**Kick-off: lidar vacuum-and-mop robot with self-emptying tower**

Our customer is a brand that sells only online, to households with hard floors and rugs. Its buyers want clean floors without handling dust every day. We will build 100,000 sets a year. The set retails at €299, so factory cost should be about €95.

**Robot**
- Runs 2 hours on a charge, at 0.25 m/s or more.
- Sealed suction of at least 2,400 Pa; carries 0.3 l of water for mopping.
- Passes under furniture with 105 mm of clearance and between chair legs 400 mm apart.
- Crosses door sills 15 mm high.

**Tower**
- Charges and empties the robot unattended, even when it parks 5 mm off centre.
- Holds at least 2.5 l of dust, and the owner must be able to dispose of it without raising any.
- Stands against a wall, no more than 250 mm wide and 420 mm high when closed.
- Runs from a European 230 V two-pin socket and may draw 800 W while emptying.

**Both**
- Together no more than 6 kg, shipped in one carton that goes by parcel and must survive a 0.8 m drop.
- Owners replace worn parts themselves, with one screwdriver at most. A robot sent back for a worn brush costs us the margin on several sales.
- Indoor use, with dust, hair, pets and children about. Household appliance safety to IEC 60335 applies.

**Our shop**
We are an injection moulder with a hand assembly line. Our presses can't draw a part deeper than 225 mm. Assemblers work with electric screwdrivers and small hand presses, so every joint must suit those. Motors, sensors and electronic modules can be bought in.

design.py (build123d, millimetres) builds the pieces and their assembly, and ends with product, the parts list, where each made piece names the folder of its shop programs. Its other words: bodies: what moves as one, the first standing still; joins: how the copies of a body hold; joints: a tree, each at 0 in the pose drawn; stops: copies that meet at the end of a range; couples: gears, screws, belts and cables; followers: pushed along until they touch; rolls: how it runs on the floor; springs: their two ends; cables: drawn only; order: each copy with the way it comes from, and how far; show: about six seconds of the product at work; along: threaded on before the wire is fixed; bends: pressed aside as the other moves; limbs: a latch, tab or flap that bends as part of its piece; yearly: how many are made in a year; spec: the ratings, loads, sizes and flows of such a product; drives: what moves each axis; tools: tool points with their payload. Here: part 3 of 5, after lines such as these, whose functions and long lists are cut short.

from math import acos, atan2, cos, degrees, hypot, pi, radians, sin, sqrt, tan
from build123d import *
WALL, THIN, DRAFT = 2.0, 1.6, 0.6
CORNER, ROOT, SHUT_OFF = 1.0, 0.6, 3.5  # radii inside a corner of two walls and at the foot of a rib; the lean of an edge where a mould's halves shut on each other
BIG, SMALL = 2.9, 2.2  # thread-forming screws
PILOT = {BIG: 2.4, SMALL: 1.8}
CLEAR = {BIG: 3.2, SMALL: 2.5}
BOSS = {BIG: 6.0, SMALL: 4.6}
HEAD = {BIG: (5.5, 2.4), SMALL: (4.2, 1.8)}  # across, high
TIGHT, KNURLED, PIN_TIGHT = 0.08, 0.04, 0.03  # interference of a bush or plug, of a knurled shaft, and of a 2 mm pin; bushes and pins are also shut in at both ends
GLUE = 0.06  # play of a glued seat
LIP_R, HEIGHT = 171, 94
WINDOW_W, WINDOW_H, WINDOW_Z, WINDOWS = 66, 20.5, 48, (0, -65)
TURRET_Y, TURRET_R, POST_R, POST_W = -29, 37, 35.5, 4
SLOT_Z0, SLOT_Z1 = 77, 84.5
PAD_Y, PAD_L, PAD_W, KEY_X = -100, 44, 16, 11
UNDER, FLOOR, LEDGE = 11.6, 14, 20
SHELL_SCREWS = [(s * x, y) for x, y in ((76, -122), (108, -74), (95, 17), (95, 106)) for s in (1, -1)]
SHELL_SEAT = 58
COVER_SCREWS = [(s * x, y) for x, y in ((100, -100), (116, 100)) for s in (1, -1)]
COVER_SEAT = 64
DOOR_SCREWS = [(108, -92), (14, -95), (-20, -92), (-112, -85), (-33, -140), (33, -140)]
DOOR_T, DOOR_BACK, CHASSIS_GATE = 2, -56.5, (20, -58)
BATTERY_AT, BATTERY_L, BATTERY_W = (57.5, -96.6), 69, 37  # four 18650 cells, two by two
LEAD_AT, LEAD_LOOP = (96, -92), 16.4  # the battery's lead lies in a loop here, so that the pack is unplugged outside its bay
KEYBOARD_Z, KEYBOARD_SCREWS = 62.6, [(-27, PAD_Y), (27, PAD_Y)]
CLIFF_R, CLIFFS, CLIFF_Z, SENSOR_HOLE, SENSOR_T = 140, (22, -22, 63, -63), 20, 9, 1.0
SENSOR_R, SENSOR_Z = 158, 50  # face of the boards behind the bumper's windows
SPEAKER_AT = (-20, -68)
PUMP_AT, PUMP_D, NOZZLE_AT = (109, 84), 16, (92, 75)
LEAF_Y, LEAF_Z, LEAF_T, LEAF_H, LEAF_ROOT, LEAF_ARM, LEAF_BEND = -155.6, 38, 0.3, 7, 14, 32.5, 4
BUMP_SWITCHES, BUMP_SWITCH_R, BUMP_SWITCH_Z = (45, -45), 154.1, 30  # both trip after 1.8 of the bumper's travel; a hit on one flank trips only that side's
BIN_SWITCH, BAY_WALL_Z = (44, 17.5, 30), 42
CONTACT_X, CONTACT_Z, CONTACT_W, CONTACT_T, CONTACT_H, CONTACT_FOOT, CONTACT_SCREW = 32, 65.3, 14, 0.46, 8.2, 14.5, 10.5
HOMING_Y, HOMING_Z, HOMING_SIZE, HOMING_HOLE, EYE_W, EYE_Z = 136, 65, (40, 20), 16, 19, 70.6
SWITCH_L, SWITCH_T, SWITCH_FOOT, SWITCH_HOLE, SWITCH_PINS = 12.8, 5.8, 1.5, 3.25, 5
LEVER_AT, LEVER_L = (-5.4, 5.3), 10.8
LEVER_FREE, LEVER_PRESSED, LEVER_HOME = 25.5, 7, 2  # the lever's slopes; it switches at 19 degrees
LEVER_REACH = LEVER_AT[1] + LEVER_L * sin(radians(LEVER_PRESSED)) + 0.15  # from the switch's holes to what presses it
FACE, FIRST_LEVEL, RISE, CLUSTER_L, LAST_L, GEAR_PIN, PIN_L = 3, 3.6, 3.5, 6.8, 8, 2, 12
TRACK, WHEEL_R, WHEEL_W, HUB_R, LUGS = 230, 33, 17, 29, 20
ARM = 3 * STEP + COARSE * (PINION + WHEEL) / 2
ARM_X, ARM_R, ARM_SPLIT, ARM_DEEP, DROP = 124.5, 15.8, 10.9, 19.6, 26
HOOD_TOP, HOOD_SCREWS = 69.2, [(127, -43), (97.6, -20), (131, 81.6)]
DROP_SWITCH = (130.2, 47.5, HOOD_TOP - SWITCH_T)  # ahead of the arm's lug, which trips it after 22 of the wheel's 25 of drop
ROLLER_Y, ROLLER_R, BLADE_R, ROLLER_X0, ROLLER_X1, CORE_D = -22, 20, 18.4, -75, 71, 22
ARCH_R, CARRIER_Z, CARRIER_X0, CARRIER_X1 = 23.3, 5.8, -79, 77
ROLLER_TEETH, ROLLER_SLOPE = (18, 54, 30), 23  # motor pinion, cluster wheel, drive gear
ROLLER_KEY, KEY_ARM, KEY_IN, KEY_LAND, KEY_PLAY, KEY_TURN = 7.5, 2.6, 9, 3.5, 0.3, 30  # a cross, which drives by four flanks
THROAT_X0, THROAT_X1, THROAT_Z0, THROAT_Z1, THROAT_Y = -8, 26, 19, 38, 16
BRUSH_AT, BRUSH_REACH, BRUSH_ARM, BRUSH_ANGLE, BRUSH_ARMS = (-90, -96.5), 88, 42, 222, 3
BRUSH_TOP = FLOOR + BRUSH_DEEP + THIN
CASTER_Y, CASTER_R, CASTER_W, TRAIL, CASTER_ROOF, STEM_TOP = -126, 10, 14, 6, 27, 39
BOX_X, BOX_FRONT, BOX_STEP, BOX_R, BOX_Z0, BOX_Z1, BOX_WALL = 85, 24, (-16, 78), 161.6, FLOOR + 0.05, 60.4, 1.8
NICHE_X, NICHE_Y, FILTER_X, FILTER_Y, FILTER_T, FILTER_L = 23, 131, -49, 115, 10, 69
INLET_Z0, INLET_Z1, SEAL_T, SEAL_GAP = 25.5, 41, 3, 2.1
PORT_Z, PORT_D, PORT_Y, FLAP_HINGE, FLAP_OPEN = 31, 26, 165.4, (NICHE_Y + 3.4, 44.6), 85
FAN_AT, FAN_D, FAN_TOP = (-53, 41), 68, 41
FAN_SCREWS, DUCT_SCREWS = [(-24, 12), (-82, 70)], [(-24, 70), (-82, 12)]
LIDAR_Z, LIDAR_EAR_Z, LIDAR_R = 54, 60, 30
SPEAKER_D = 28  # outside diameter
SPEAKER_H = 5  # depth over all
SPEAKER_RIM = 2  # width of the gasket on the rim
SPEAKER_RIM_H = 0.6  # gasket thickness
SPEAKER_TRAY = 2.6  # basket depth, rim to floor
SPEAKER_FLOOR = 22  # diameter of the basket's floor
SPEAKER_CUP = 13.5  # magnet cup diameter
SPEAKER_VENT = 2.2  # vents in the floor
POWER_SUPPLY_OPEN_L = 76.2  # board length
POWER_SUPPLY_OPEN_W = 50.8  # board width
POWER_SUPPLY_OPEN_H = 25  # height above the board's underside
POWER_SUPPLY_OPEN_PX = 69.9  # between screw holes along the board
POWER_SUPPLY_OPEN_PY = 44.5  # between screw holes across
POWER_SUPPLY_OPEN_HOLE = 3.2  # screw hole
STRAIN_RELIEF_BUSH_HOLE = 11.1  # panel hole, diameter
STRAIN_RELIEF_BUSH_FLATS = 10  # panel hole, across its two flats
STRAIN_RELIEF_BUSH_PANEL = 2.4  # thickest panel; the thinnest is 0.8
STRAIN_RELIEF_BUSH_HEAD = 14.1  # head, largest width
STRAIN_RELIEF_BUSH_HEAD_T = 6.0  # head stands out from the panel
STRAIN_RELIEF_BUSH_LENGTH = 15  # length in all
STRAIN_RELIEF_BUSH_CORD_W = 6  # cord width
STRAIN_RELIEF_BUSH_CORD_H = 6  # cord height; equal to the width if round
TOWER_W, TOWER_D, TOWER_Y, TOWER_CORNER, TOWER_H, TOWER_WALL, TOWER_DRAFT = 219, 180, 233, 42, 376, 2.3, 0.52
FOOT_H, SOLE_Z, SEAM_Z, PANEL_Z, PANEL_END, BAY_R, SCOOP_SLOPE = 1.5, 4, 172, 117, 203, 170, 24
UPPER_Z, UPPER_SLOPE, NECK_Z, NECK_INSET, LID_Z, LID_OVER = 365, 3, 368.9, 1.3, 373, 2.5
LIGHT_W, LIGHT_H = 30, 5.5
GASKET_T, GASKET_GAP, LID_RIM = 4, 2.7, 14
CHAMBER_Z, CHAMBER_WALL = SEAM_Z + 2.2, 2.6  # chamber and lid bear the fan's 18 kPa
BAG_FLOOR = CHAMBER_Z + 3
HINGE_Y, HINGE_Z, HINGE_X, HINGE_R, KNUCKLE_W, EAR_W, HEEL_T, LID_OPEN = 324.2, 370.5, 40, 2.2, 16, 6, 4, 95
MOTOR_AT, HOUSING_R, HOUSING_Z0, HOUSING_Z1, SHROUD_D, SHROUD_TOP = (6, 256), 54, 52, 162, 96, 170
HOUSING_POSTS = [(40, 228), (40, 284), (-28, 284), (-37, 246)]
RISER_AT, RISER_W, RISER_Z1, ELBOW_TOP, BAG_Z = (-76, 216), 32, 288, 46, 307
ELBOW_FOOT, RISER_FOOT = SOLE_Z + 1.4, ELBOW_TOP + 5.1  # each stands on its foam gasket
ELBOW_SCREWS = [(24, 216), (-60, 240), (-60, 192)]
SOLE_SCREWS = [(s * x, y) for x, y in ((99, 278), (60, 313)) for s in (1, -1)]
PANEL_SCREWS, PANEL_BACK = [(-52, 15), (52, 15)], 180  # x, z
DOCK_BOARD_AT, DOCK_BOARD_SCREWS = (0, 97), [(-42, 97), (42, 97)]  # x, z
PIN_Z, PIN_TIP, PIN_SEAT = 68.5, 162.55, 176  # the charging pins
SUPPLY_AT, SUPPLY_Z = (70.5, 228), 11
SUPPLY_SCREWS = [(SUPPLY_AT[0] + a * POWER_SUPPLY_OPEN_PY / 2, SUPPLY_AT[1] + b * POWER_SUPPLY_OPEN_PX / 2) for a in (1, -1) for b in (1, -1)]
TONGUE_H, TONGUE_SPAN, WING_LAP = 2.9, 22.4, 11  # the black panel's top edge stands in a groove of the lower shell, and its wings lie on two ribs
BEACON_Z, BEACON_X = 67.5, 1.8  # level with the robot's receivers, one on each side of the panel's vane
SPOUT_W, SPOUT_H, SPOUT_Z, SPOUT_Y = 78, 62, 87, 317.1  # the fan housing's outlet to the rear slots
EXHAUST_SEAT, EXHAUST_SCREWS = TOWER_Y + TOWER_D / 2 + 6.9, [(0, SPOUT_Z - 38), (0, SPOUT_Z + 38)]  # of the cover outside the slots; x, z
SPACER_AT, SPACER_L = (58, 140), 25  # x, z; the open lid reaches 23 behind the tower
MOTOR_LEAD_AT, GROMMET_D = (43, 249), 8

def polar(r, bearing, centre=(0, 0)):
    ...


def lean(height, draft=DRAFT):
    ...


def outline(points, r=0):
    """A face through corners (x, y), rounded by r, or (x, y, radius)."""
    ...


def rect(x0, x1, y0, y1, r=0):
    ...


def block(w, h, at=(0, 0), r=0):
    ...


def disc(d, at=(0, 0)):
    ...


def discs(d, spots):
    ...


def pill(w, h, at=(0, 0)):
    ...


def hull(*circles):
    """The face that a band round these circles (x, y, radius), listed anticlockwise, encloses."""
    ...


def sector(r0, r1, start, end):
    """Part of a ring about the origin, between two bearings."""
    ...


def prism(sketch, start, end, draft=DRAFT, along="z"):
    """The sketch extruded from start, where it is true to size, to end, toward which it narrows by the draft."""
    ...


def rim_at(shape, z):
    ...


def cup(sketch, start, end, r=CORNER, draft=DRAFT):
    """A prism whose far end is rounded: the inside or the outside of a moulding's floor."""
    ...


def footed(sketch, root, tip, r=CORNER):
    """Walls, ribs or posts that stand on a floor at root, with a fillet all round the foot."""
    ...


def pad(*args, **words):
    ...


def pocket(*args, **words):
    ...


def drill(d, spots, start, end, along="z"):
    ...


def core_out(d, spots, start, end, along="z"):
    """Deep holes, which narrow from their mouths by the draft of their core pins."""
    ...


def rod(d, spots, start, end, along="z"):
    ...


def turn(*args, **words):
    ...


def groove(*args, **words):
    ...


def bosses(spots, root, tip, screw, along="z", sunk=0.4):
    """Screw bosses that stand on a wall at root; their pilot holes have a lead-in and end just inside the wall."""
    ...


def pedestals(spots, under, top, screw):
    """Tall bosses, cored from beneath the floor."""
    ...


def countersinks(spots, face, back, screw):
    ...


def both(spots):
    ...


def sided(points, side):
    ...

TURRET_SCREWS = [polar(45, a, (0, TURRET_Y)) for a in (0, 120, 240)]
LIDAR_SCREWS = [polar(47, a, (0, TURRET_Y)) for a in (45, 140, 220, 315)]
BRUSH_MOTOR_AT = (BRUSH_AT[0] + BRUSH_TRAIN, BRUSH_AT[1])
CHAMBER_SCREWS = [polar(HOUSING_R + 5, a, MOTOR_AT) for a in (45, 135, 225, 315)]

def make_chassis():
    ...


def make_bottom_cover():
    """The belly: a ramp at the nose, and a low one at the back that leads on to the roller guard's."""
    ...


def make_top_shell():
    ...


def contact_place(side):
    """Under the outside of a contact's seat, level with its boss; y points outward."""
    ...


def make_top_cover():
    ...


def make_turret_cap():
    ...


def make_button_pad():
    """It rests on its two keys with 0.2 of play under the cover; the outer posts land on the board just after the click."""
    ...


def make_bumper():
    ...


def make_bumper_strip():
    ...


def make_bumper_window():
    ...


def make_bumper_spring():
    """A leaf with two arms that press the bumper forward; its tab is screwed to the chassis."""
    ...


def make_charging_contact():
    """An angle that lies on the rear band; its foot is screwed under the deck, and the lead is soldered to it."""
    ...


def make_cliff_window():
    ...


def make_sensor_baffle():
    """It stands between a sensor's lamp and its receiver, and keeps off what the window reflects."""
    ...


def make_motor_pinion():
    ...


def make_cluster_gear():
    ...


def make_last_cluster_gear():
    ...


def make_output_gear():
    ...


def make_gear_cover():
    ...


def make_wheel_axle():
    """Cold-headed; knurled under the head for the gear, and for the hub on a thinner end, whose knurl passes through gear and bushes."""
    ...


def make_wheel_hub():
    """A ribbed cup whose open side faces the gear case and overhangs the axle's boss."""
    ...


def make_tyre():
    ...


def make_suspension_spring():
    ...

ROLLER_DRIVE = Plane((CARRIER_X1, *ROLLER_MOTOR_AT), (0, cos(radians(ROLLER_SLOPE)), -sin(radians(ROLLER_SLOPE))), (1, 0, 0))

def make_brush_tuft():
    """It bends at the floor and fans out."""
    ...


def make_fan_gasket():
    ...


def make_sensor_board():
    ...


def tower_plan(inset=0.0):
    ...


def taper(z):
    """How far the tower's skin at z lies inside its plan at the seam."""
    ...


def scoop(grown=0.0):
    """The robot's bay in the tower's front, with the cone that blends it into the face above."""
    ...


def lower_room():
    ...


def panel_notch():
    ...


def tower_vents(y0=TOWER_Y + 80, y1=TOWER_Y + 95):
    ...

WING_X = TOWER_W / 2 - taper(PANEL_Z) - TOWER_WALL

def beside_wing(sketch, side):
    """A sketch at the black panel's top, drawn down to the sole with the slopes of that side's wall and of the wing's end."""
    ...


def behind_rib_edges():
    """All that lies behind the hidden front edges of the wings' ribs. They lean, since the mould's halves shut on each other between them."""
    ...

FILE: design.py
def make_lower_shell():
    with BuildPart() as shell:
        pad(tower_plan(), SEAM_Z, FOOT_H, TOWER_DRAFT)
        add(scoop(), mode=Mode.SUBTRACT)
        add(lower_room() - scoop(TOWER_WALL + 0.2), mode=Mode.SUBTRACT)
        add(panel_notch(), mode=Mode.SUBTRACT)
        # the groove for the black panel's tongue, and the ribs behind its wings
        start, end, inner = 178.4 - TONGUE_SPAN, 181.6 + TONGUE_SPAN, BAY_R + TOWER_WALL + 0.15
        add(prism(sector(BAY_R - 1.6, inner + 2.1, start, end), PANEL_Z, PANEL_Z + TONGUE_H + 2.4)[0] - scoop())
        pocket(sector(BAY_R + 0.4, inner, start + 1, end - 1), PANEL_Z, PANEL_Z + TONGUE_H + 0.4)
        pad(sector(inner, inner + 2.1, start, end), PANEL_Z, PANEL_Z - 5)
        front, notch, back = PANEL_END - WING_LAP - 1, PANEL_END + 0.6 - lean(PANEL_Z + 5), PANEL_END + 1.6
        rib = [(WING_X - 0.3, front), (WING_X - 0.3, notch), (WING_X + 1, notch), (WING_X + 1, back), (WING_X - 2.2, back), (WING_X - 2.2, front)]
        add([beside_wing(outline(sided(rib, s)), s) & behind_rib_edges() for s in (1, -1)])
        # ears for the sole's screws
        ears = [block(14, 12, (x + (x > 0) * 4 - 2, y), 2) if abs(x) > 90 else block(12, 14, (x, y + 2), 2) for x, y in SOLE_SCREWS]
        pad([ear & tower_plan(taper(SOLE_Z) + 1) for ear in ears], SOLE_Z, SOLE_Z + WALL, 0)
        pad(discs(BOSS[BIG] + 0.2, SOLE_SCREWS), SOLE_Z + WALL, SOLE_Z + 9.5)
        core_out(PILOT[BIG], SOLE_SCREWS, SOLE_Z, SOLE_Z + 8)
        add(tower_vents(), mode=Mode.SUBTRACT)  # exhaust slots and the cord's hole
        # bosses of the exhaust cover, and the spacers that keep the tower off the wall
        rear = TOWER_Y + TOWER_D / 2
        bosses(EXHAUST_SCREWS, rear - 1.4, EXHAUST_SEAT, BIG, "y")
        pad([block(14, 30, spot, 3) - block(10, 26, spot, 1) for spot in both([SPACER_AT])], rear - 1.4, rear + SPACER_L, along="y")
    return shell.part


def panel_plan(inset=0.0):
    """The black panel's outside at its top edge. Its wings open a little toward their ends, for draft."""
    half, front, i = TOWER_W / 2 - taper(PANEL_Z), TOWER_Y - TOWER_D / 2 + taper(PANEL_Z), inset
    face = (outline([(-half + 0.6 + i, front + i, TOWER_CORNER - 1 - i), (half - 0.6 - i, front + i, TOWER_CORNER - 1 - i), (half + 0.5 - i, 260, 0), (-half - 0.5 + i, 260, 0)]) - disc(2 * (BAY_R + i))).faces()[0]
    return face.fillet_2d(9 - i, [v for v in face.vertices() if abs(hypot(v.X, v.Y) - BAY_R - i) < 0.01])


def make_black_panel():
    top, pins = PANEL_Z - 0.1, both([(CONTACT_X, PIN_Z)])
    with BuildPart() as panel:
        pad(panel_plan(), top, FOOT_H, TOWER_DRAFT)
        pocket(panel_plan(TOWER_WALL), top, FOOT_H, TOWER_DRAFT)
        edges = outline([(130, FOOT_H + 0.7), (PANEL_END + 0.3, FOOT_H + 0.05), (PANEL_END - 0.9, top - 0.05), (130, top - 0.7)])
        add(prism(edges, -120, 120, 0, "x"), mode=Mode.INTERSECT)
        # tongue, beacons' vane, mouth, contact pins and screw bosses
        pad(sector(BAY_R + 0.55, BAY_R + TOWER_WALL - 0.1, 180 - TONGUE_SPAN, 180 + TONGUE_SPAN), top - 1.5, PANEL_Z + TONGUE_H, 0)
        pad(block(1.5, 9, (0, BEACON_Z)), BAY_R + 1.5, PANEL_BACK - 0.1, along="y")  # its faces are painted black
        behind = lambda x, z: sqrt((BAY_R + 1.2 + lean(top - z, TOWER_DRAFT)) ** 2 - x * x)
        for x, z in PANEL_SCREWS + DOCK_BOARD_SCREWS:
            bosses([(x, z)], behind(x, z) + 0.2, PANEL_BACK, BIG, "y", sunk=-1)
        for x, z in pins:
            pad(disc(8.6, (x, z)), behind(x, z) + 0.1, PIN_SEAT, along="y")
        drill(5 + GLUE, pins, 160, PIN_SEAT, "y")
        pad(disc(45.4, (0, PORT_Z)), BAY_R + 1.2, SPIGOT_Y - 8.6, along="y")  # a collar up to the elbow's spigot keeps fingers from the mains
        core_out(41.4, [(0, PORT_Z)], SPIGOT_Y - 8.6, 160, "y")
    return panel.part


def elbow_plan(inset=0.0):
    x, y, half = *RISER_AT, RISER_W / 2 + 2.4 - inset
    return outline([(x - half, y - half, 6 - inset), (half, y - half, 2.4 - inset / 2), (half, y + half, 30 - inset), (x - half, y + half, 6 - inset)])


def make_sole():
    with BuildPart() as sole:
        pad(tower_plan(taper(FOOT_H) + TOWER_WALL + 0.3) - disc(2 * BAY_R + 7.4) - rect(-150, 150, 100, 158), FOOT_H, SOLE_Z, 0)
        countersinks(SOLE_SCREWS, FOOT_H, SOLE_Z, BIG)
        pedestals(HOUSING_POSTS, FOOT_H, HOUSING_Z0, BIG)
        bosses(ELBOW_SCREWS, SOLE_Z, SOLE_Z + 8, BIG)
        bosses(SUPPLY_SCREWS, SOLE_Z, SUPPLY_Z, BIG, sunk=1.2)
        pad(elbow_plan(2.15) - elbow_plan(3.6), SOLE_Z, SOLE_Z + 3, 0)  # locates the elbow and its gasket
        for x, z in PANEL_SCREWS:
            pad([rect(x - 7, x + 7, PANEL_BACK - 0.1, PANEL_BACK + 2.1), *[rect(x + s * 6 - 0.8, x + s * 6 + 0.8, PANEL_BACK + 1, PANEL_BACK + 8) for s in (1, -1)]], SOLE_Z, z + 4)
            pocket(hull((x, z, CLEAR[BIG] / 2), (x, z + 8, CLEAR[BIG] / 2 + 0.1)), PANEL_BACK - 1, PANEL_BACK + 3, 0, "y")
        pad([rect(-92, 30, 250.2, 251.8), rect(-80, 80, 300, 301.6), rect(-0.8, 0.8, 251, 301)], SOLE_Z, SOLE_Z + 5)
    return sole.part


SPIGOT_Y = RISER_AT[1] - RISER_W / 2 - 2.4


def make_elbow():
    """A hood that the sole closes over a gasket: it turns the dirt from the mouth to the riser."""
    with BuildPart() as elbow:
        pad(elbow_plan(), ELBOW_FOOT, ELBOW_TOP + 3)
        turn([(0, SPIGOT_Y + 1.5), (15.1, SPIGOT_Y + 1.5), (15, SPIGOT_Y - 7.4), (14.5, SPIGOT_Y - 8), (0, SPIGOT_Y - 8)], "y", (0, PORT_Z))
        for (x, y), (dx, dy) in zip(ELBOW_SCREWS, ((-6, 0), (0, -6), (0, 6))):
            pad(hull((x, y, 3.8), (x + dx, y + dy, 3.8)), SOLE_Z + 8, SOLE_Z + 10, 0)
        pad(block(RISER_W + 3.8, RISER_W + 3.8, RISER_AT, 5.4), ELBOW_TOP + 3, ELBOW_TOP + 13)
        add(cup(elbow_plan(WALL), ELBOW_FOOT, ELBOW_TOP + 1, ROOT), mode=Mode.SUBTRACT)
        pocket(block(RISER_W + 0.4, RISER_W + 0.4, RISER_AT, 4), ELBOW_TOP + 13, ELBOW_TOP + 3)
        pocket(block(RISER_W - 6, RISER_W - 6, RISER_AT, 2.4), ELBOW_TOP, ELBOW_TOP + 3, 0)
        pocket(disc(PORT_D + 1, (0, PORT_Z)), SPIGOT_Y - 8, SPIGOT_Y + 3.2, along="y")
        drill(CLEAR[BIG], ELBOW_SCREWS, SOLE_Z + 8, SOLE_Z + 10)
    return elbow.part


def make_elbow_gasket():
    with BuildPart() as gasket:
        pad(elbow_plan(-1) - elbow_plan(2.1), 0, 2, 0)
    return gasket.part


def make_riser():
    """Glued into the bag chamber, and lifted out of the elbow with it."""
    with BuildPart() as riser:
        pad(block(RISER_W, RISER_W, r=4) - block(RISER_W - 3.2, RISER_W - 3.2, r=2.4), RISER_FOOT, RISER_Z1, 0)
    return riser.part


def make_riser_gasket():
    with BuildPart() as gasket:
        pad(block(RISER_W + 0.1, RISER_W + 0.1, r=4) - block(RISER_W - 6, RISER_W - 6, r=2.4), 0, 3, 0)
    return gasket.part


LIP_Y, LIP_W, LIP_H, LIP_T = PORT_Y - 0.9, 44, 32.4, 2.4  # the wide lip covers the port with the robot 7 off the centre line, as far as its contacts allow
MOUTH_BORE = [(13.4, LIP_Y), (13.4, LIP_Y + 9), (16.8, LIP_Y + 12.5), (13.6, LIP_Y + 16), (16.8, LIP_Y + 19.5), (14.4, LIP_Y + 23), (14.4, SPIGOT_Y - 0.4)]


def make_mouth():
    """A silicone bellows that is its own spring: its lip is pressed on the robot's emptying port."""
    with BuildPart() as mouth:
        turn([*MOUTH_BORE, *[(r + 1.8, y) for r, y in reversed(MOUTH_BORE[1:])], (15.2, LIP_Y)])
        pad(pill(LIP_W, LIP_H) - disc(29), LIP_Y, LIP_Y + LIP_T, 0)
    return mouth.part


def spout_section(grown=0.0):
    return block(SPOUT_W + 2 * grown, SPOUT_H + 2 * grown, (-MOTOR_AT[0], SPOUT_Z), 3 + grown)


def spout_bore():
    return prism(spout_section(), SPOUT_Y - MOTOR_AT[1], 22, along="y")


def make_fan_housing():
    """All the motor's air leaves by the spout, through the rear slots and the exhaust filter, and none of it passes the boards."""
    posts, ears = ([(x - MOTOR_AT[0], y - MOTOR_AT[1]) for x, y in spots] for spots in (HOUSING_POSTS, CHAMBER_SCREWS))
    floor = HOUSING_Z0 + 2.5
    with BuildPart() as housing:
        pad(disc(2 * HOUSING_R), HOUSING_Z1, HOUSING_Z0)
        pad(disc(2 * HOUSING_R + 17), HOUSING_Z1, HOUSING_Z1 - 2.5, 0)
        pad(spout_section(2.5), 16, SPOUT_Y - MOTOR_AT[1], along="y")
        pocket(disc(2 * HOUSING_R - 5), HOUSING_Z1, floor)
        add(spout_bore(), mode=Mode.SUBTRACT)
        bosses(ears, HOUSING_Z1, CHAMBER_Z, BIG)
        pad(disc(40.4) - disc(36), floor, floor + 7)
        with Locations([Rot(0, 0, 90 * k) for k in range(4)]):
            pad(rect(19, HOUSING_R - 2.4, -0.9, 0.9), floor, floor + 1.5)
        drill(GROMMET_D, [(MOTOR_LEAD_AT[0] - MOTOR_AT[0], MOTOR_LEAD_AT[1] - MOTOR_AT[1])], HOUSING_Z0, floor)
        drill(CLEAR[BIG], posts, HOUSING_Z0, floor)
    return housing.part


def make_exhaust_filter():
    with BuildPart() as foam:
        pad(block(SPOUT_W + 0.4, SPOUT_H + 0.4, r=3), 0, 8, 0)
    return foam.part


def make_exhaust_gasket():
    """It sticks to the lower shell, round the slots. The spout presses into it."""
    with BuildPart() as gasket:
        pad(block(SPOUT_W + 7, SPOUT_H + 7, r=6) - block(SPOUT_W - 4, SPOUT_H - 4, r=2), 0, GASKET_T, 0)
    return gasket.part


def make_exhaust_cover():
    """It presses the exhaust filter on the outside of the rear slots, whose wall stays as a finger guard when the cover is off."""
    middle = (0, SPOUT_Z)
    with BuildPart() as cover:
        pad([block(SPOUT_W + 4, SPOUT_H + 4, middle, 5), pill(10, 86, middle)], EXHAUST_SEAT, EXHAUST_SEAT + WALL, 0, "y")
        pad(block(SPOUT_W + 4, SPOUT_H + 4, middle, 5) - block(SPOUT_W, SPOUT_H, middle, 3), EXHAUST_SEAT, TOWER_Y + TOWER_D / 2 - 0.2, along="y")
        pocket([pill(3, 26, (7 * k, SPOUT_Z + s * 15)) for k in range(-5, 6) for s in (1, -1)], EXHAUST_SEAT, EXHAUST_SEAT + WALL, 0, "y")
        drill(CLEAR[BIG], EXHAUST_SCREWS, EXHAUST_SEAT, EXHAUST_SEAT + WALL, "y")
    return cover.part


MOTOR_FOOT = HOUSING_Z0 + 7


def make_lower_mount():
    with BuildPart() as mount:
        turn([(5, HOUSING_Z0 + 2.5), (18, HOUSING_Z0 + 2.5), (18, MOTOR_FOOT + 7), (12, MOTOR_FOOT + 7), (12, MOTOR_FOOT), (5, MOTOR_FOOT)])
    return mount.part


def make_upper_mount():
    with BuildPart() as mount:
        r = SHROUD_D / 2
        turn([(r - 1, HOUSING_Z1 - 9), (r + 3.4, HOUSING_Z1 - 9), (r + 3.5, SHROUD_TOP + 3, 2), (34, SHROUD_TOP + 3), (33, CHAMBER_Z + 0.6), (30, CHAMBER_Z + 0.6), (29, SHROUD_TOP), (r - 1, SHROUD_TOP)])
    return mount.part


def make_sound_pad():
    with BuildPart() as foam:
        pad(block(66, 110, r=3), 0, 10, 0)
    return foam.part


def upper_cuts():
    """The top edge, which falls toward the front as a grip for the lid; the light's notch; and room for the hinges."""
    front, rise, half = TOWER_Y - TOWER_D / 2, 120 * tan(radians(UPPER_SLOPE)), LIGHT_W / 2
    slope = outline([(TOWER_Y - 120, UPPER_Z - rise), (TOWER_Y + 120, UPPER_Z + rise), (TOWER_Y + 120, 400), (TOWER_Y - 120, 400)])
    notch = outline([(-half - 0.3, SEAM_Z - 4), (half + 0.3, SEAM_Z - 4), (half + 0.1, SEAM_Z + LIGHT_H + 0.1, 2), (-half - 0.1, SEAM_Z + LIGHT_H + 0.1, 2)])
    return prism(slope, -140, 140, 0, "x") + prism(notch, front - 2, front + 13, 0, "y") + prism(block(TOWER_W - 2 * TOWER_CORNER + 14, 50, (0, front + TOWER_D)), LID_Z, NECK_Z - HEEL_T - 0.6, SHUT_OFF)


def make_upper_shell():
    inset = 0.3
    with BuildPart() as shell:
        pad(tower_plan(inset), SEAM_Z, LID_Z, -TOWER_DRAFT)
        pocket(tower_plan(inset + TOWER_WALL), CHAMBER_Z, LID_Z, -TOWER_DRAFT)
        fillet(rim_at(shell, CHAMBER_Z), TOWER_WALL / 2)
        pad(tower_plan(TOWER_WALL + 0.2), SEAM_Z, SEAM_Z - 3, 0)  # spigot in the lower shell
        pocket(tower_plan(TOWER_WALL + 1.9), SEAM_Z - 3, SEAM_Z, 0)
        pocket(tower_plan(12), SEAM_Z, CHAMBER_Z, 0)
        add(upper_cuts(), mode=Mode.SUBTRACT)
    return shell.part

def make_light_guide():
    """Built from the foot of its lens, in the tower's face."""
    with BuildPart() as guide:
        pad(outline([(-LIGHT_W / 2, 0), (LIGHT_W / 2, 0), (LIGHT_W / 2 - 0.1, LIGHT_H, 2), (-LIGHT_W / 2 + 0.1, LIGHT_H, 2)]), 0.2, 2.8, 0, "y")
        add(prism(rect(-20, 20, 0.25, 2.7), 0, LIGHT_H), mode=Mode.INTERSECT)
        pad(rect(-LIGHT_W / 2 + 0.1, LIGHT_W / 2 - 0.1, 2, 9.5), 0, 2, 0)
        pad(disc(6, (0, 6.2)), 0, -5.4)
        drill(3 + GLUE, [(0, 6.2)], -5.4, -0.4)
    return guide.part


def hinge_section():
    """A knuckle, with the heel that stops the open lid."""
    return [rect(TOWER_Y + TOWER_D / 2 - NECK_INSET - 1, HINGE_Y + 6, NECK_Z - HEEL_T, NECK_Z), disc(2 * HINGE_R, (HINGE_Y, HINGE_Z))]


def make_bag_chamber():
    floor, inner, reach = BAG_FLOOR, NECK_INSET + CHAMBER_WALL, NECK_INSET + 6.4
    # the lid's rim lands on the wall ribs when its gasket is squeezed; the floor ribs keep the bag off the motor filter
    wall_ribs = [block(2, 20, (x, TOWER_Y + s * (TOWER_D / 2 - reach + 10))) for x in (-60, -20, 20, 60) for s in (1, -1)]
    wall_ribs += [block(20, 2, (s * (TOWER_W / 2 - reach + 10), TOWER_Y + y)) for y in (-42, -14, 14, 42) for s in (1, -1)]
    floor_ribs = [*[block(2, TOWER_D, (x, TOWER_Y)) for x in (-48, 72)], block(TOWER_W, 2, (0, TOWER_Y - 56))]
    with BuildPart() as chamber:
        add(cup(tower_plan(NECK_INSET), NECK_Z, CHAMBER_Z, CHAMBER_WALL, 1.5))
        for s in (1, -1):
            pad(hinge_section(), s * (HINGE_X - KNUCKLE_W / 2), s * (HINGE_X + KNUCKLE_W / 2), 0, "x")
        room = cup(tower_plan(inner), NECK_Z, floor, CHAMBER_WALL / 2, 1.5)[0]
        add(room - prism(wall_ribs, LID_Z - LID_RIM, floor - 1, -DRAFT) - footed(floor_ribs, floor, floor + 8, CORNER), mode=Mode.SUBTRACT)
        pad(tower_plan(NECK_INSET + 1.2) - tower_plan(inner), NECK_Z, LID_Z - GASKET_GAP, 0)  # the bead that the gasket seals on
        drill(2 - PIN_TIGHT, [(HINGE_Y, HINGE_Z)], -60, 60, "x")
        # the motor filter's seat over a grille, and the riser's collar
        add(footed(disc(73.4, MOTOR_AT) - disc(70, MOTOR_AT), floor, floor + 9, CORNER))
        drill(4.8, [MOTOR_AT] + [polar(6.6 * ring, 60 * k / ring, MOTOR_AT) for ring in (1, 2, 3, 4) for k in range(6 * ring)], CHAMBER_Z, floor)  # too fine for a child's finger
        drill(2.1, [BAG_LEAD_AT], CHAMBER_Z, floor)
        add(footed(block(RISER_W + 4, RISER_W + 4, RISER_AT, 6), floor, floor + 8))
        pocket(block(RISER_W + 0.4, RISER_W + 0.4, RISER_AT, 4.2), floor + 8, CHAMBER_Z)
        drill(CLEAR[BIG], CHAMBER_SCREWS, CHAMBER_Z, floor)
    return chamber.part


def make_motor_filter():
    with BuildPart() as foam:
        pad(disc(70.4), 0, 8, 0)
    return foam.part


COLLAR_X, COLLAR_GAP, COLLAR_T, COLLAR_W = RISER_AT[0] + RISER_W / 2 + 2.4, 1.1, 2, 52
BAG_SWITCH = (COLLAR_X, RISER_AT[1], RISER_Z1 - 10 + SWITCH_FOOT)  # the collar holds it shut; without a bag the fan's relay has no current
COLLAR_Z, BAG_LEAD_AT = BAG_SWITCH[2] + LEVER_REACH, (COLLAR_X + SWITCH_T / 2, RISER_AT[1])


def make_bag_holder():
    """The riser's head: it turns the dirt into the bag, whose card collar slides down between its rails and a foam ring."""
    (x, y), low, top = RISER_AT, RISER_Z1 - 12, BAG_Z + 19
    with BuildPart() as holder:
        pad(block(RISER_W + 4.4, RISER_W + 4.4, RISER_AT, 3), low, top)
        pad(rect(COLLAR_X - 2.5, COLLAR_X, y - COLLAR_W / 2 - 2.6, y + COLLAR_W / 2 + 2.6), low, top + 8)
        for s in (1, -1):
            edge, slot = COLLAR_W / 2, COLLAR_GAP + COLLAR_T
            rail = [(-1, edge + 0.1), (-1, edge + 2.6), (slot + 2.2, edge + 2.6), (slot + 2.2, edge - 3), (slot, edge - 3), (slot, edge + 0.1)]
            pad(outline([(COLLAR_X + a, y + s * b) for a, b in rail]), low, top - 8)
        pad(rect(COLLAR_X - 1, COLLAR_X + SWITCH_T, y - COLLAR_W / 2 - 1, y + COLLAR_W / 2 + 1), low, low + WALL, 0)
        pad([block(SWITCH_T, 1.8, (COLLAR_X + 2, y + s * (SWITCH_L / 2 + 1))) for s in (1, -1)], low + WALL, COLLAR_Z)  # the bag switch stands between the collar's stops
        pocket(block(1.8, SWITCH_L - 1.4, BAG_LEAD_AT), low, low + WALL, 0)
        pocket(block(RISER_W + 0.4, RISER_W + 0.4, RISER_AT, 4), low, RISER_Z1)
        add(cup(block(RISER_W - 1.6, RISER_W - 1.6, RISER_AT, 3), RISER_Z1, top - WALL), mode=Mode.SUBTRACT)
        drill(28, [(y, BAG_Z)], x + 10, COLLAR_X + 1, "x")
    return holder.part


def make_tower_lid():
    with BuildPart() as lid:
        pad(tower_plan(-LID_OVER), LID_Z, TOWER_H, 1)
        fillet(lid.edges().group_by(Axis.Z)[-1], 1.6)
        pad(tower_plan(NECK_INSET + 3.9) - tower_plan(NECK_INSET + 5.8), LID_Z, LID_Z - LID_RIM)  # rim and ribs
        ribs = [*[block(1.7, TOWER_D, (36 * k, TOWER_Y)) for k in range(-2, 3)], *[block(TOWER_W, 1.7, (0, TOWER_Y + y)) for y in (-28, 28)]]
        pad([rib & tower_plan(NECK_INSET + 4.8) for rib in ribs], LID_Z, LID_Z - LID_RIM + 1)
        for x in [s * HINGE_X + side * (KNUCKLE_W + EAR_W + 0.6) / 2 for s in (1, -1) for side in (1, -1)]:  # hinge ears
            pad(hull((HINGE_Y, HINGE_Z, HINGE_R), (HINGE_Y - 0.1, LID_Z + 2, HINGE_R + 0.05)) & rect(300, 340, 360, LID_Z + 0.5), x - EAR_W / 2, x + EAR_W / 2, 0, "x")
        drill(2.15, [(HINGE_Y, HINGE_Z)], -60, 60, "x")
    return lid.part


def make_lid_gasket():
    with BuildPart() as gasket:
        pad(tower_plan(NECK_INSET - 0.2) - tower_plan(NECK_INSET + 3.85), 0, GASKET_T, 0)
    return gasket.part


# ======== bought parts

def tapping_screw(d, length):
    (across, high), r = HEAD[d], d / 2
    with BuildPart() as screw:
        turn([(0, -length), (0.2 * r, -length), (r, 0.8 * d - length), (r, 0), (across / 2, 0), (across / 2, 0.55 * high), (0.33 * across, high), (0, high)])
        pocket([block(0.5 * across, 0.5), block(0.5, 0.5 * across)], high, 0.4 * high, 0)
    return screw.part


def flush_screw(d, length):
    across, r = HEAD[d][0], d / 2
    with BuildPart() as screw:
        turn([(0, -length), (0.4 * r, -length), (r, 0.5 * d - length), (r, r - across / 2 - 0.1), (across / 2, -0.1), (across / 2, 0), (0, 0)])
        pocket([block(0.5 * across, 0.5), block(0.5, 0.5 * across)], 0, -0.8, 0)
    return screw.part


def machine_screw(d, length):
    with BuildPart() as screw:
        turn([(0, -length), (d / 2 - 0.25, -length), (d / 2, 0.3 - length), (d / 2, 0), (d, 0), (d, 0.37 * d), (0.58 * d, 0.82 * d), (0, 0.82 * d)])
        pocket([block(d, 0.5), block(0.5, d)], 0.82 * d, 0.3 * d, 0)
    return screw.part


def dowel(d, length):
    with BuildPart() as pin:
        turn([(0, 0), (d / 2 - 0.15, 0), (d / 2, 0.3), (d / 2, length - 0.3), (d / 2 - 0.15, length), (0, length)])
    return pin.part


def bush(bore, d, length):
    with BuildPart() as sleeve:
        turn([(bore / 2 + 0.02, 0), (d / 2 - 0.3, 0), (d / 2, 0.3), (d / 2, length - 0.3), (d / 2 - 0.3, length), (bore / 2 + 0.02, length)])
    return sleeve.part


def make_stem_clip():
    with BuildPart() as clip:
        pad(disc(7.3) - disc(3.2) - rect(-1.35, 1.35, 0, 5), 0, 0.6, 0)
    return clip.part


def motor_can(d, length, boss, boss_h, shaft, pitch, thread, encoder=False):
    """A brushed motor: its face lies on z = 0, and its shaft points to +z."""
    with BuildPart() as can:
        turn([(0, boss_h), (boss / 2, boss_h), (boss / 2, 0), (d / 2, 0, 0.8), (d / 2, 2.5 - length), (d / 2 - 0.4, 2.5 - length), (d / 2 - 0.4, -length), (0, -length)])
        pad([block(0.5, 2.4, (x, 0)) for x in (3 - d / 2, d / 2 - 3)], -length, -length - 2, 0)
        if encoder:  # the Hall sensors' board on the terminals
            rod(d - 1, [(0, 0)], -length - 1, -length - 2)
        drill(shaft + 0.04, [(0, 0)], boss_h, -length - 2)
        drill(thread, [(0, pitch / 2), (0, -pitch / 2)], 0, -3)
    return can.part


def motor_shaft(d, front, length, encoder=False):
    with BuildPart() as shaft:
        rod(d, [(0, 0)], front, -length - 2.4 * encoder)
        if encoder:  # magnetic disc
            rod(13, [(0, 0)], -length - 2.4, -length - 4.4)
    return shaft.part


def make_switch_case():
    with BuildPart() as case:
        pad(rect(-SWITCH_L / 2, SWITCH_L / 2, -SWITCH_FOOT, 5, 0.4), 0, SWITCH_T, 0)
        pad([rect(x - 0.25, x + 0.25, -SWITCH_PINS, -SWITCH_FOOT) for x in (-5.08, 0, 5.08)], 2.3, 3.5, 0)
        drill(2, both([(SWITCH_HOLE, 0)]), 0, SWITCH_T)
        pocket([block(2.5, 2.8, (-1.5, 3.6)), disc(1.3, LEVER_AT)], 1.2, 4.6, 0)
    return case.part


def make_switch_lever():
    """Built about its hinge."""
    with BuildPart() as lever:
        pad([disc(1.2), rect(0, LEVER_L, -0.15, 0.15)], 1.3, 4.5, 0)
        pad(rect(3.2, 4.4, -1.9, 0), 2.2, 3.6, 0)
    return lever.part


def make_key_switch():
    with BuildPart() as switch:
        pad(block(6, 6), 0, 3.5, 0)
        drill(3.6, [(0, 0)], 3.5, 1.6)
    return switch.part


def make_key_plunger():
    with BuildPart() as plunger:
        rod(3.5, [(0, 0)], 1.9, 4.3)
    return plunger.part


def make_lidar_base():
    ears = [(x, y - TURRET_Y) for x, y in LIDAR_SCREWS]
    with BuildPart() as base:
        turn([(0, LIDAR_Z), (LIDAR_R - 3, LIDAR_Z), (LIDAR_R + 1, LIDAR_EAR_Z - 2), (LIDAR_R + 1, 72), (0, 72)])
        pad(hull((0, 0, LIDAR_R), (-51, 0, 14)), LIDAR_EAR_Z, 63.5, 0)  # the belt's cover
        rod(24.4, [(-51, 0)], LIDAR_EAR_Z, LIDAR_EAR_Z - 8)  # its motor
        pad([hull((0, 0, 12), (*at, 4)) for at in ears], LIDAR_EAR_Z, LIDAR_EAR_Z + WALL, 0)
        drill(CLEAR[BIG], ears, LIDAR_EAR_Z, LIDAR_EAR_Z + WALL)
        drill(25.1, [(0, 0)], 72, 62)
    return base.part


def make_lidar_head():
    with BuildPart() as head:
        turn([(0, 62.1), (12.5, 62.1), (12.5, 72.3), (LIDAR_R + 1.5, 72.3), (LIDAR_R + 1.5, HEIGHT - 3.5, 2), (0, HEIGHT - 3.5)])
        drill(6.5, both([(11, (SLOT_Z0 + SLOT_Z1) / 2)]), 40, 25, "y")  # laser and camera
    return head.part


def make_fan_case():
    ears, r = [(x - FAN_AT[0], y - FAN_AT[1]) for x, y in FAN_SCREWS], FAN_D / 2
    with BuildPart() as case:
        turn([(0, FLOOR + 0.6), (16, FLOOR + 0.6), (16, 20), (r, 20, 2), (r, FAN_TOP, 4), (0, FAN_TOP)])
        pad(rect(-r - 6, -10, -16, 3), 21, FAN_TOP - 2, 0)
        pad([hull((0, 0, 12), (*at, 3.6)) for at in ears], 23, 25, 0)
        drill(FAN_D - 4, [(0, 0)], 25.5, FAN_TOP - 2.5)
        pocket(rect(-r - 7, -20, -14.5, 1.5), 25.5, FAN_TOP - 3.5, 0)
        drill(28, [(0, 0)], FAN_TOP - 3, FAN_TOP)
        drill(3.05, [(0, 0)], 16, 26)
        drill(CLEAR[BIG], ears, 23, 25)
    return case.part


def impeller(d, eye, z0, z1, shaft, foot):
    with BuildPart() as wheel:
        rod(shaft, [(0, 0)], foot, z1 - 3)
        rod(d, [(0, 0)], z0, z0 + 1)
        pad(disc(d) - disc(eye), z1 - 1, z1, 0)
        with Locations([Rot(0, 0, 40 * k) for k in range(9)]):
            pad(outline([(eye / 2, 0), (eye / 2 + 1, 0), (0.38 * d + 0.8, 0.3 * d - 0.4), (0.38 * d, 0.3 * d)]), z0 + 1, z1 - 1, 0)
    return wheel.part


def make_vacuum_motor():
    r = SHROUD_D / 2
    with BuildPart() as motor:
        turn([(0, MOTOR_FOOT), (12, MOTOR_FOOT), (12, MOTOR_FOOT + 8), (30, MOTOR_FOOT + 12), (30, 92), (35, 92), (35, 122), (30, 122), (30, 132), (r, 136), (r, SHROUD_TOP, 1), (0, SHROUD_TOP)])
        pad(block(80, 12), 76, 88, 0)  # brush holders
        drill(SHROUD_D - 3, [(0, 0)], 148, SHROUD_TOP - 1.5)
        drill(34, [(0, 0)], SHROUD_TOP - 2, SHROUD_TOP)
        drill(8, [polar(41, 45 * k) for k in range(8)], 130, 149)
        drill(8.05, [(0, 0)], MOTOR_FOOT + 2, 149)
    return motor.part


def make_battery():
    with BuildPart() as pack:
        pad(block(BATTERY_W, BATTERY_W, (0, BATTERY_W / 2), 9), -BATTERY_L / 2, BATTERY_L / 2, 0, "x")
        pad(block(6.5, 10, (BATTERY_L / 2 + 2.75, LEAD_AT[1] - LEAD_LOOP / 2 - BATTERY_AT[1] + 2)), 22, 28, 0)  # its latched socket
    return pack.part


def make_speaker_basket():
    a, b, g = SPEAKER_D / 2 - SPEAKER_RIM - 0.8, SPEAKER_FLOOR / 2, -SPEAKER_RIM_H
    with BuildPart() as basket:
        with BuildSketch(Plane.XZ):  # 0.5 mm sheet, pressed to a tray with a flat rim
            with BuildLine():
                Polyline((0, -SPEAKER_TRAY), (b, -SPEAKER_TRAY), (a, g), (SPEAKER_D / 2, g), (SPEAKER_D / 2, g - 0.5), (a + 0.5, g - 0.5), (b + 0.4, -SPEAKER_TRAY - 0.5), (0, -SPEAKER_TRAY - 0.5), close=True)
            make_face()
        revolve(axis=Axis.Z)
        with PolarLocations((SPEAKER_CUP + SPEAKER_FLOOR) / 4, 6):
            Cylinder(SPEAKER_VENT / 2, 100, mode=Mode.SUBTRACT)
        with Locations((0, 0, -SPEAKER_H)):
            Cylinder(SPEAKER_CUP / 2, SPEAKER_H - SPEAKER_TRAY, align=(Align.CENTER, Align.CENTER, Align.MIN))  # the magnet in its cup
        fillet(basket.edges().group_by(Axis.Z)[0], 0.5)
    return basket.part


def make_speaker_cone():
    a, g, c = SPEAKER_D / 2 - SPEAKER_RIM, -SPEAKER_RIM_H, SPEAKER_CUP * 0.36
    roll, low = 0.07 * SPEAKER_D, -SPEAKER_TRAY + 0.6
    with BuildPart() as cone:
        with BuildSketch(Plane.XZ):  # rim, roll, cone and dome: one curve drawn twice, 0.25 mm apart
            with BuildLine():
                for up in (0, 0.25):
                    Line((a - 0.02, g + up), (a - 0.8, g + up))
                    ThreePointArc((a - 0.8, g + up), (a - 0.8 - roll / 2, g + up + 0.1 * roll), (a - 0.8 - roll, g + up))
                    Line((a - 0.8 - roll, g + up), (c, low + up))
                    ThreePointArc((c, low + up), (c / 2, low + up + 0.19 * c), (0, low + up + 0.25 * c))
                Line((a - 0.02, g), (a - 0.02, g + 0.25))
                Line((0, low + 0.25 * c), (0, low + 0.25 * c + 0.25))
            make_face()
        revolve(axis=Axis.Z)
    return cone.part


def make_speaker_gasket():
    with BuildPart() as gasket:
        Cylinder(SPEAKER_D / 2, SPEAKER_RIM_H, align=(Align.CENTER, Align.CENTER, Align.MAX))
        Cylinder(SPEAKER_D / 2 - SPEAKER_RIM, SPEAKER_RIM_H, align=(Align.CENTER, Align.CENTER, Align.MAX), mode=Mode.SUBTRACT)
    return gasket.part


def make_speaker_terminals():
    wide = (SPEAKER_FLOOR - SPEAKER_CUP) / 2 - 0.6
    with BuildPart() as terminals:
        with Locations((0, -(SPEAKER_FLOOR + SPEAKER_CUP) / 4, -SPEAKER_TRAY - 0.5)):
            Box(SPEAKER_CUP * 0.38, wide, 0.6, align=(Align.CENTER, Align.CENTER, Align.MAX))
        with Locations((-SPEAKER_CUP * 0.1, -(SPEAKER_FLOOR + SPEAKER_CUP) / 4, -SPEAKER_TRAY - 1.1), (SPEAKER_CUP * 0.1, -(SPEAKER_FLOOR + SPEAKER_CUP) / 4, -SPEAKER_TRAY - 1.1)):
            Cylinder(min(wide, SPEAKER_CUP * 0.2) * 0.4, 0.2, align=(Align.CENTER, Align.CENTER, Align.MAX))  # solder
    return terminals.part


def make_water_pump():
    with BuildPart() as pump:
        turn([(0, 0), (PUMP_D / 2, 0), (PUMP_D / 2 + lean(14), 14), (PUMP_D / 2 + lean(14), 30), (0, 30)])
        rod(3, both([(4, 0)]), 30, 35)
        drill(1.6, both([(4, 0)]), 27, 35)
    return pump.part


def make_check_valve():
    with BuildPart() as valve:
        turn([(1, -8), (1.8, -8), (2, -7.4), (2, -1.4), (4, -1.4), (4, 0), (3, 0), (3, 6), (1, 6)])
    return valve.part


def make_water_socket():
    with BuildPart() as socket:
        pad(block(8, 8, r=2), -4, 8, 0, "y")
        rod(3, [(0, 0)], -7.6, 9)
        groove([(0, 0), (2.05, 0), (2.05, 6.5), (3.2, 8), (0, 8)], "y")
        drill(1.6, [(0, 0)], -1, 9)
    return socket.part


def make_dust_filter():
    length, high = FILTER_L, BOX_Z1 - BOX_Z0 - BOX_WALL - SEAL_GAP
    with BuildPart() as cassette:
        pad(block(length, high, (0, high / 2), CORNER), -FILTER_T / 2, FILTER_T / 2, 0, "x")
        for s in (1, -1):  # pleats
            pocket([outline([(s * 5.1, y - 1.6), (s * 5.1, y + 1.6), (-s * 3, y)]) for y in [4 * k + s for k in range(-7, 8)]], 2.5, high - 2.5, 0)
    return cassette.part


def make_dust_bag():
    x, y = COLLAR_X + COLLAR_GAP, RISER_AT[1]
    with BuildPart() as bag:
        pad(rect(x + 5, 92, 162, 304, 22), BAG_FLOOR + 11, BAG_Z + 34, 0)
        rod(38, [(y, BAG_Z)], x + COLLAR_T, x + 5.5, "x")
        pocket(rect(x + 5.6, 91.4, 162.6, 303.4, 21.4), BAG_FLOOR + 11.6, BAG_Z + 33.4, 0)
        drill(28, [(y, BAG_Z)], x, x + 6, "x")
    return bag.part


def make_bag_collar():
    x, y = COLLAR_X + COLLAR_GAP, RISER_AT[1]
    with BuildPart() as collar:
        pad(rect(y - COLLAR_W / 2, y + COLLAR_W / 2, COLLAR_Z, BAG_Z + 34, 3), x, x + COLLAR_T, 0, "x")
        drill(28, [(y, BAG_Z)], x, x + COLLAR_T, "x")
    return collar.part


def make_charging_pin():
    with BuildPart() as pin:
        turn([(0, PIN_TIP), (1.6, PIN_TIP, 1.4), (1.6, 167), (2.5, 167), (2.5, PIN_SEAT), (3.5, PIN_SEAT), (3.5, PIN_SEAT + 0.8), (2.5, PIN_SEAT + 0.8), (2.5, PANEL_BACK), (0, PANEL_BACK)])
    return pin.part


def make_power_supply_open_board():
    with BuildPart() as board:
        with Locations((0, 0, 0.8)):
            Box(POWER_SUPPLY_OPEN_L, POWER_SUPPLY_OPEN_W, 1.6)
        with GridLocations(POWER_SUPPLY_OPEN_PX, POWER_SUPPLY_OPEN_PY, 2, 2):
            with Locations((0, 0, 1.6)):
                Hole(POWER_SUPPLY_OPEN_HOLE / 2)
        with Locations((0.1 * POWER_SUPPLY_OPEN_L, 0, 0.8)):
            Box(1.5, 0.7 * POWER_SUPPLY_OPEN_W, 1.6, mode=Mode.SUBTRACT)  # slot under the transformer, between mains and output
    return board.part


def make_power_supply_open_wound_parts():
    tall = POWER_SUPPLY_OPEN_H - 1.6
    with BuildPart() as wound:
        with Locations((0.1 * POWER_SUPPLY_OPEN_L, 0.04 * POWER_SUPPLY_OPEN_W, 1.6 + tall / 2)):  # the transformer: winding, then core
            Box(0.2 * POWER_SUPPLY_OPEN_L, 0.56 * POWER_SUPPLY_OPEN_W, 0.8 * tall)
            Box(0.28 * POWER_SUPPLY_OPEN_L, 0.3 * POWER_SUPPLY_OPEN_W, tall)
        with Locations((-0.27 * POWER_SUPPLY_OPEN_L, -0.2 * POWER_SUPPLY_OPEN_W, 1.6 + 0.35 * tall)):  # the mains filter's choke
            Box(0.13 * POWER_SUPPLY_OPEN_L, 0.24 * POWER_SUPPLY_OPEN_W, 0.7 * tall)
    return wound.part


def make_power_supply_open_capacitors():
    tall = POWER_SUPPLY_OPEN_H - 1.6
    with BuildPart() as cans:
        with Locations((-0.16 * POWER_SUPPLY_OPEN_L, 0.2 * POWER_SUPPLY_OPEN_W, 1.6 + 0.47 * tall)):
            Cylinder(0.085 * POWER_SUPPLY_OPEN_L, 0.94 * tall)  # mains side
        with Locations((0.31 * POWER_SUPPLY_OPEN_L, 0.17 * POWER_SUPPLY_OPEN_W, 1.6 + 0.37 * tall), (0.31 * POWER_SUPPLY_OPEN_L, -0.17 * POWER_SUPPLY_OPEN_W, 1.6 + 0.37 * tall)):
            Cylinder(0.055 * POWER_SUPPLY_OPEN_L, 0.74 * tall)  # output side
        fillet(cans.faces().filter_by(Axis.Z).edges(), 0.6)
    return cans.part


def make_power_supply_open_connectors():
    with BuildPart() as plugs:
        for end in (-1, 1):
            with Locations((end * (POWER_SUPPLY_OPEN_L / 2 - 3.5), 0, 3.1)):
                Box(6, 12, 3)
            with Locations((end * (POWER_SUPPLY_OPEN_L / 2 - 6), 0, 7)):
                Box(1, 12, 6)  # the latch wall
            with Locations((end * (POWER_SUPPLY_OPEN_L / 2 - 3), -3.96, 7.5), (end * (POWER_SUPPLY_OPEN_L / 2 - 3), 3.96, 7.5)):
                Box(1.1, 1.1, 7)  # pins
    return plugs.part


def make_status_lamp():
    with BuildPart() as lamp:
        turn([(0, 0), (1.9, 0), (1.9, 1), (1.5, 1), (1.5, 5.16, 1.45), (0, 5.16)])
        pad([block(0.5, 0.5, at) for at in both([(1.25, 0)])], 0, -4, 0)
    return lamp.part


def make_strain_relief_bush_bushing():
    tail, corner = STRAIN_RELIEF_BUSH_LENGTH - STRAIN_RELIEF_BUSH_HEAD_T, min(STRAIN_RELIEF_BUSH_CORD_W, STRAIN_RELIEF_BUSH_CORD_H) / 2 - 0.01
    with BuildPart() as bushing:
        Cylinder(STRAIN_RELIEF_BUSH_HOLE / 2 - 0.1, STRAIN_RELIEF_BUSH_PANEL + 0.1, align=(Align.CENTER, Align.CENTER, Align.MAX))
        with Locations((0, 0, -tail)):
            Cone(STRAIN_RELIEF_BUSH_HOLE / 2 - 0.9, STRAIN_RELIEF_BUSH_HOLE / 2 + 0.5, tail - STRAIN_RELIEF_BUSH_PANEL - 0.1, align=(Align.CENTER, Align.CENTER, Align.MIN))  # snaps behind the panel
        Box(2 * STRAIN_RELIEF_BUSH_HOLE, STRAIN_RELIEF_BUSH_FLATS - 0.2, 2 * STRAIN_RELIEF_BUSH_LENGTH, mode=Mode.INTERSECT)
        with BuildSketch():
            Circle(STRAIN_RELIEF_BUSH_HEAD / 2)
            Rectangle(STRAIN_RELIEF_BUSH_HEAD, STRAIN_RELIEF_BUSH_FLATS + 2.4, mode=Mode.INTERSECT)
        extrude(amount=STRAIN_RELIEF_BUSH_HEAD_T)
        fillet(bushing.faces().sort_by(Axis.Z)[-1].edges(), 0.8)
        with BuildSketch(Plane.XY.offset(-tail)):
            RectangleRounded(STRAIN_RELIEF_BUSH_CORD_W, STRAIN_RELIEF_BUSH_CORD_H, corner)
        extrude(amount=STRAIN_RELIEF_BUSH_LENGTH, mode=Mode.SUBTRACT)
        for y, z in ((0.5, -tail), (-0.5, -0.35 * tail), (0.5, 0.4 * STRAIN_RELIEF_BUSH_HEAD_T)):
            with BuildSketch(Plane.XY.offset(z)):
                with Locations((0, y)):
                    RectangleRounded(STRAIN_RELIEF_BUSH_CORD_W, STRAIN_RELIEF_BUSH_CORD_H, corner)
            extrude(amount=0.4 * tail, mode=Mode.SUBTRACT)  # what stays between are the ridges that bend and grip the cord
        with Locations((0, 0, -tail)):
            Box(2 * STRAIN_RELIEF_BUSH_HOLE, 0.3, tail, align=(Align.CENTER, Align.CENTER, Align.MIN), mode=Mode.SUBTRACT)  # split between the halves
        with Locations((0, 0, 0)):
            Box(STRAIN_RELIEF_BUSH_HEAD, 0.3, STRAIN_RELIEF_BUSH_HEAD_T, align=(Align.MAX, Align.CENTER, Align.MIN), mode=Mode.SUBTRACT)  # the other side of the head is the hinge
    return bushing.part


def make_grommet():
    r = GROMMET_D / 2
    with BuildPart() as grommet:
        turn([(1.75, -1.5), (r + 1.5, -1.5), (r + 1.5, 0), (r, 0), (r, 2.5), (r + 0.8, 2.5), (r - 0.5, 4.2), (1.75, 4.2)])
    return grommet.part


PLUG_R = 19.25


def make_mains_plug():
    """CEE 7/17; the face that meets the socket lies on y = 0."""
    with BuildPart() as plug:
        turn([(0, -62), (4.5, -62), (6, -38), (11, -38, 2), (16, -20), (PLUG_R, -20), (PLUG_R, -17.5), (18.4, -17.5), (18.4, 0), (0, 0)], "y", (0, PLUG_R))
        pocket([block(7.5, 14, (0, PLUG_R + s * 14)) for s in (1, -1)], -17.5, 0, 0, "y")
        rod(4.8, both([(9.5, PLUG_R)]), 0, 19, "y")
    return plug.part


def make_foot():
    with BuildPart() as foot:
        rod(12, [(0, 0)], 0, -FOOT_H)
    return foot.part


# ======== where things stand

def frame(origin, z, x):
    return Plane(origin, x, z).location


UP, DOWN, LEFT, RIGHT, AHEAD, BEHIND = [0, 0, 1], [0, 0, -1], [1, 0, 0], [-1, 0, 0], [0, -1, 0], [0, 1, 0]
FLIP = Rot(180, 0, 0)
SIDES = (1, -1)
ARMS = [frame((s * ARM_X, ARM, WHEEL_R), (s, 0, 0), AHEAD) for s in SIDES]
HUBS = [arm * Pos(ARM, 0, TRACK / 2 - ARM_X) for arm in ARMS]
BRUSH_DRIVE = frame((*BRUSH_MOTOR_AT, BRUSH_TOP), DOWN, RIGHT)
BRUSH = Pos(*BRUSH_AT, 0) * Rot(0, 0, BRUSH_ANGLE)
CARRIER_DRIVE = ROLLER_DRIVE.location
ROLLER = frame((ROLLER_X0, ROLLER_Y, ROLLER_R), LEFT, (0, cos(radians(ROLLER_SLOPE)), -sin(radians(ROLLER_SLOPE)))) * Rot(0, 0, 90 - KEY_TURN)
END_CAP = frame((CARRIER_X0, ROLLER_Y, ROLLER_R), LEFT, BEHIND)
CASTER_AXLE = frame((0, CASTER_Y - TRAIL, CASTER_R), LEFT, BEHIND)
SWITCHES = [frame((*DROP_SWITCH[:2], HOOD_TOP), DOWN, RIGHT), frame((-DROP_SWITCH[0], *DROP_SWITCH[1:]), UP, LEFT),
            *[Rot(0, 0, a) * frame((0, -BUMP_SWITCH_R, BUMP_SWITCH_Z), UP, RIGHT) for a in BUMP_SWITCHES], frame(BIN_SWITCH, UP, LEFT), frame(BAG_SWITCH, LEFT, BEHIND)]
LEVER_SLOPES = [LEVER_FREE] * 4 + [LEVER_PRESSED] * 2
LEVERS = [switch * Pos(*LEVER_AT, 0) * Rot(0, 0, slope) for switch, slope in zip(SWITCHES, LEVER_SLOPES)]
HOMING = Pos(0, HOMING_Y, HOMING_Z)
SENSORS = [*[Rot(0, 0, a) * Pos(0, -CLIFF_R, CLIFF_Z + SENSOR_T) * FLIP for a in CLIFFS], *[Rot(0, 0, a) * frame((0, SENSOR_T - SENSOR_R, SENSOR_Z), AHEAD, LEFT) for a in WINDOWS]]
FLAP = Pos(0, *FLAP_HINGE)
FLAP_COIL_X = 13.6
INLET_FLAP = Pos((THROAT_X0 + THROAT_X1) / 2, BOX_FRONT + BOX_WALL + lean(BOX_Z1 - INLET_Z1 - 1), INLET_Z1 + 1) * Rot(DRAFT - 90, 0, 0)
DOCK_BOARD = frame((DOCK_BOARD_AT[0], PANEL_BACK, DOCK_BOARD_AT[1]), BEHIND, RIGHT)
PINS = [frame((x, 0, PIN_Z), BEHIND, LEFT) for x in (CONTACT_X, -CONTACT_X)]
LIGHT = Pos(0, TOWER_Y - TOWER_D / 2, SEAM_Z)
SPEAKER = Pos(*SPEAKER_AT, FLOOR + 1) * FLIP
SUPPLY = Pos(*SUPPLY_AT, SUPPLY_Z) * Rot(0, 0, 90)
PLUG_AT = (75, 450, 0)


def downward(spots, z):
    """Screws that are driven from above, with their heads on z."""
    return [Pos(x, y, z) for x, y in spots]


def upward(spots, z):
    return [Pos(x, y, z) * FLIP for x, y in spots]


def forward(spots, y):
    return [frame((x, y, z), BEHIND, LEFT) for x, z in spots]


def at(place, x=0, y=0, z=0):
    return [round(v, 2) for v in (place * Pos(x, y, z)).position]


def axis_of(place):
    return [round(v, 4) for v in Plane(place).z_dir]


if __name__ == "__main__":
    big, long_big, sunk, small = tapping_screw(BIG, 9.5), tapping_screw(BIG, 25), flush_screw(BIG, 9.5), tapping_screw(SMALL, 6.5)
    long_small, strip_screw, brush_screw = tapping_screw(SMALL, 16), flush_screw(SMALL, 6), flush_screw(SMALL, 9.5)
    m25, m2, short_big, short_small = machine_screw(2.5, 4), machine_screw(2, 4), tapping_screw(BIG, 8), tapping_screw(SMALL, 5)
    pinion, cluster_gear, last_cluster, output_gear, gear_cover = make_motor_pinion(), make_cluster_gear(), make_last_cluster_gear(), make_output_gear(), make_gear_cover()
    axle, hub, tyre, spring, small_bush = make_wheel_axle(), make_wheel_hub(), make_tyre(), make_suspension_spring(), bush(4, 8, 4)
    wheel_motor, wheel_shaft = motor_can(24.4, 30.8, 6.2, 1.5, 2, 17, 2.5, True), motor_shaft(2, 7.5, 30.8, True)
    gear_pin, hinge_pin = dowel(GEAR_PIN, PIN_L), dowel(2, KNUCKLE_W + 2 * EAR_W)
    window, cliff_window, sensor, baffle, contact = make_bumper_window(), make_cliff_window(), make_sensor_board(), make_sensor_baffle(), make_charging_contact()
    switch, lever, key, plunger = make_switch_case(), make_switch_lever(), make_key_switch(), make_key_plunger()
    tuft, pin, sound_pad, foot, foam_ring = make_brush_tuft(), make_charging_pin(), make_sound_pad(), make_foot(), make_fan_gasket()
    keys = downward(both([(KEY_X, PAD_Y)]), KEYBOARD_Z + 1.6)

    assembly = Compound(children=[
        Location() * make_chassis(),  # Chassis-1
        Location() * make_bottom_cover(),  # Bottom cover-1
        Location() * make_top_shell(),  # Top shell-1
        Location() * make_top_cover(),  # Top cover-1
        Pos(0, TURRET_Y, 0) * make_turret_cap(),  # Turret cap-1
        Pos(0, PAD_Y, 0) * make_button_pad(),  # Button pad-1
        Location() * make_bumper(),  # Bumper-1
        Location() * make_bumper_strip(),  # Bumper strip-1
        *[Rot(0, 0, a) * window for a in WINDOWS],  # Bumper window
        Pos(0, LEAF_Y, LEAF_Z) * make_bumper_spring(),  # Bumper spring-1
        *[contact_place(s) * contact for s in SIDES],  # Charging contact
        *[contact_place(s) * Pos(0, -CONTACT_SCREW, -CONTACT_T) * FLIP * short_small for s in SIDES],  # Contact screw
        *[Rot(0, 0, a) * Pos(0, -CLIFF_R, FLOOR) * cliff_window for a in CLIFFS],  # Cliff window
        *[place * big for place in upward(SHELL_SCREWS, SHELL_SEAT - WALL)],  # Shell screw
        *[place * small for place in upward(COVER_SCREWS + TURRET_SCREWS, COVER_SEAT)],  # Cover screw
        *[place * sunk for place in upward(DOOR_SCREWS, UNDER - DOOR_T)],  # Bottom screw
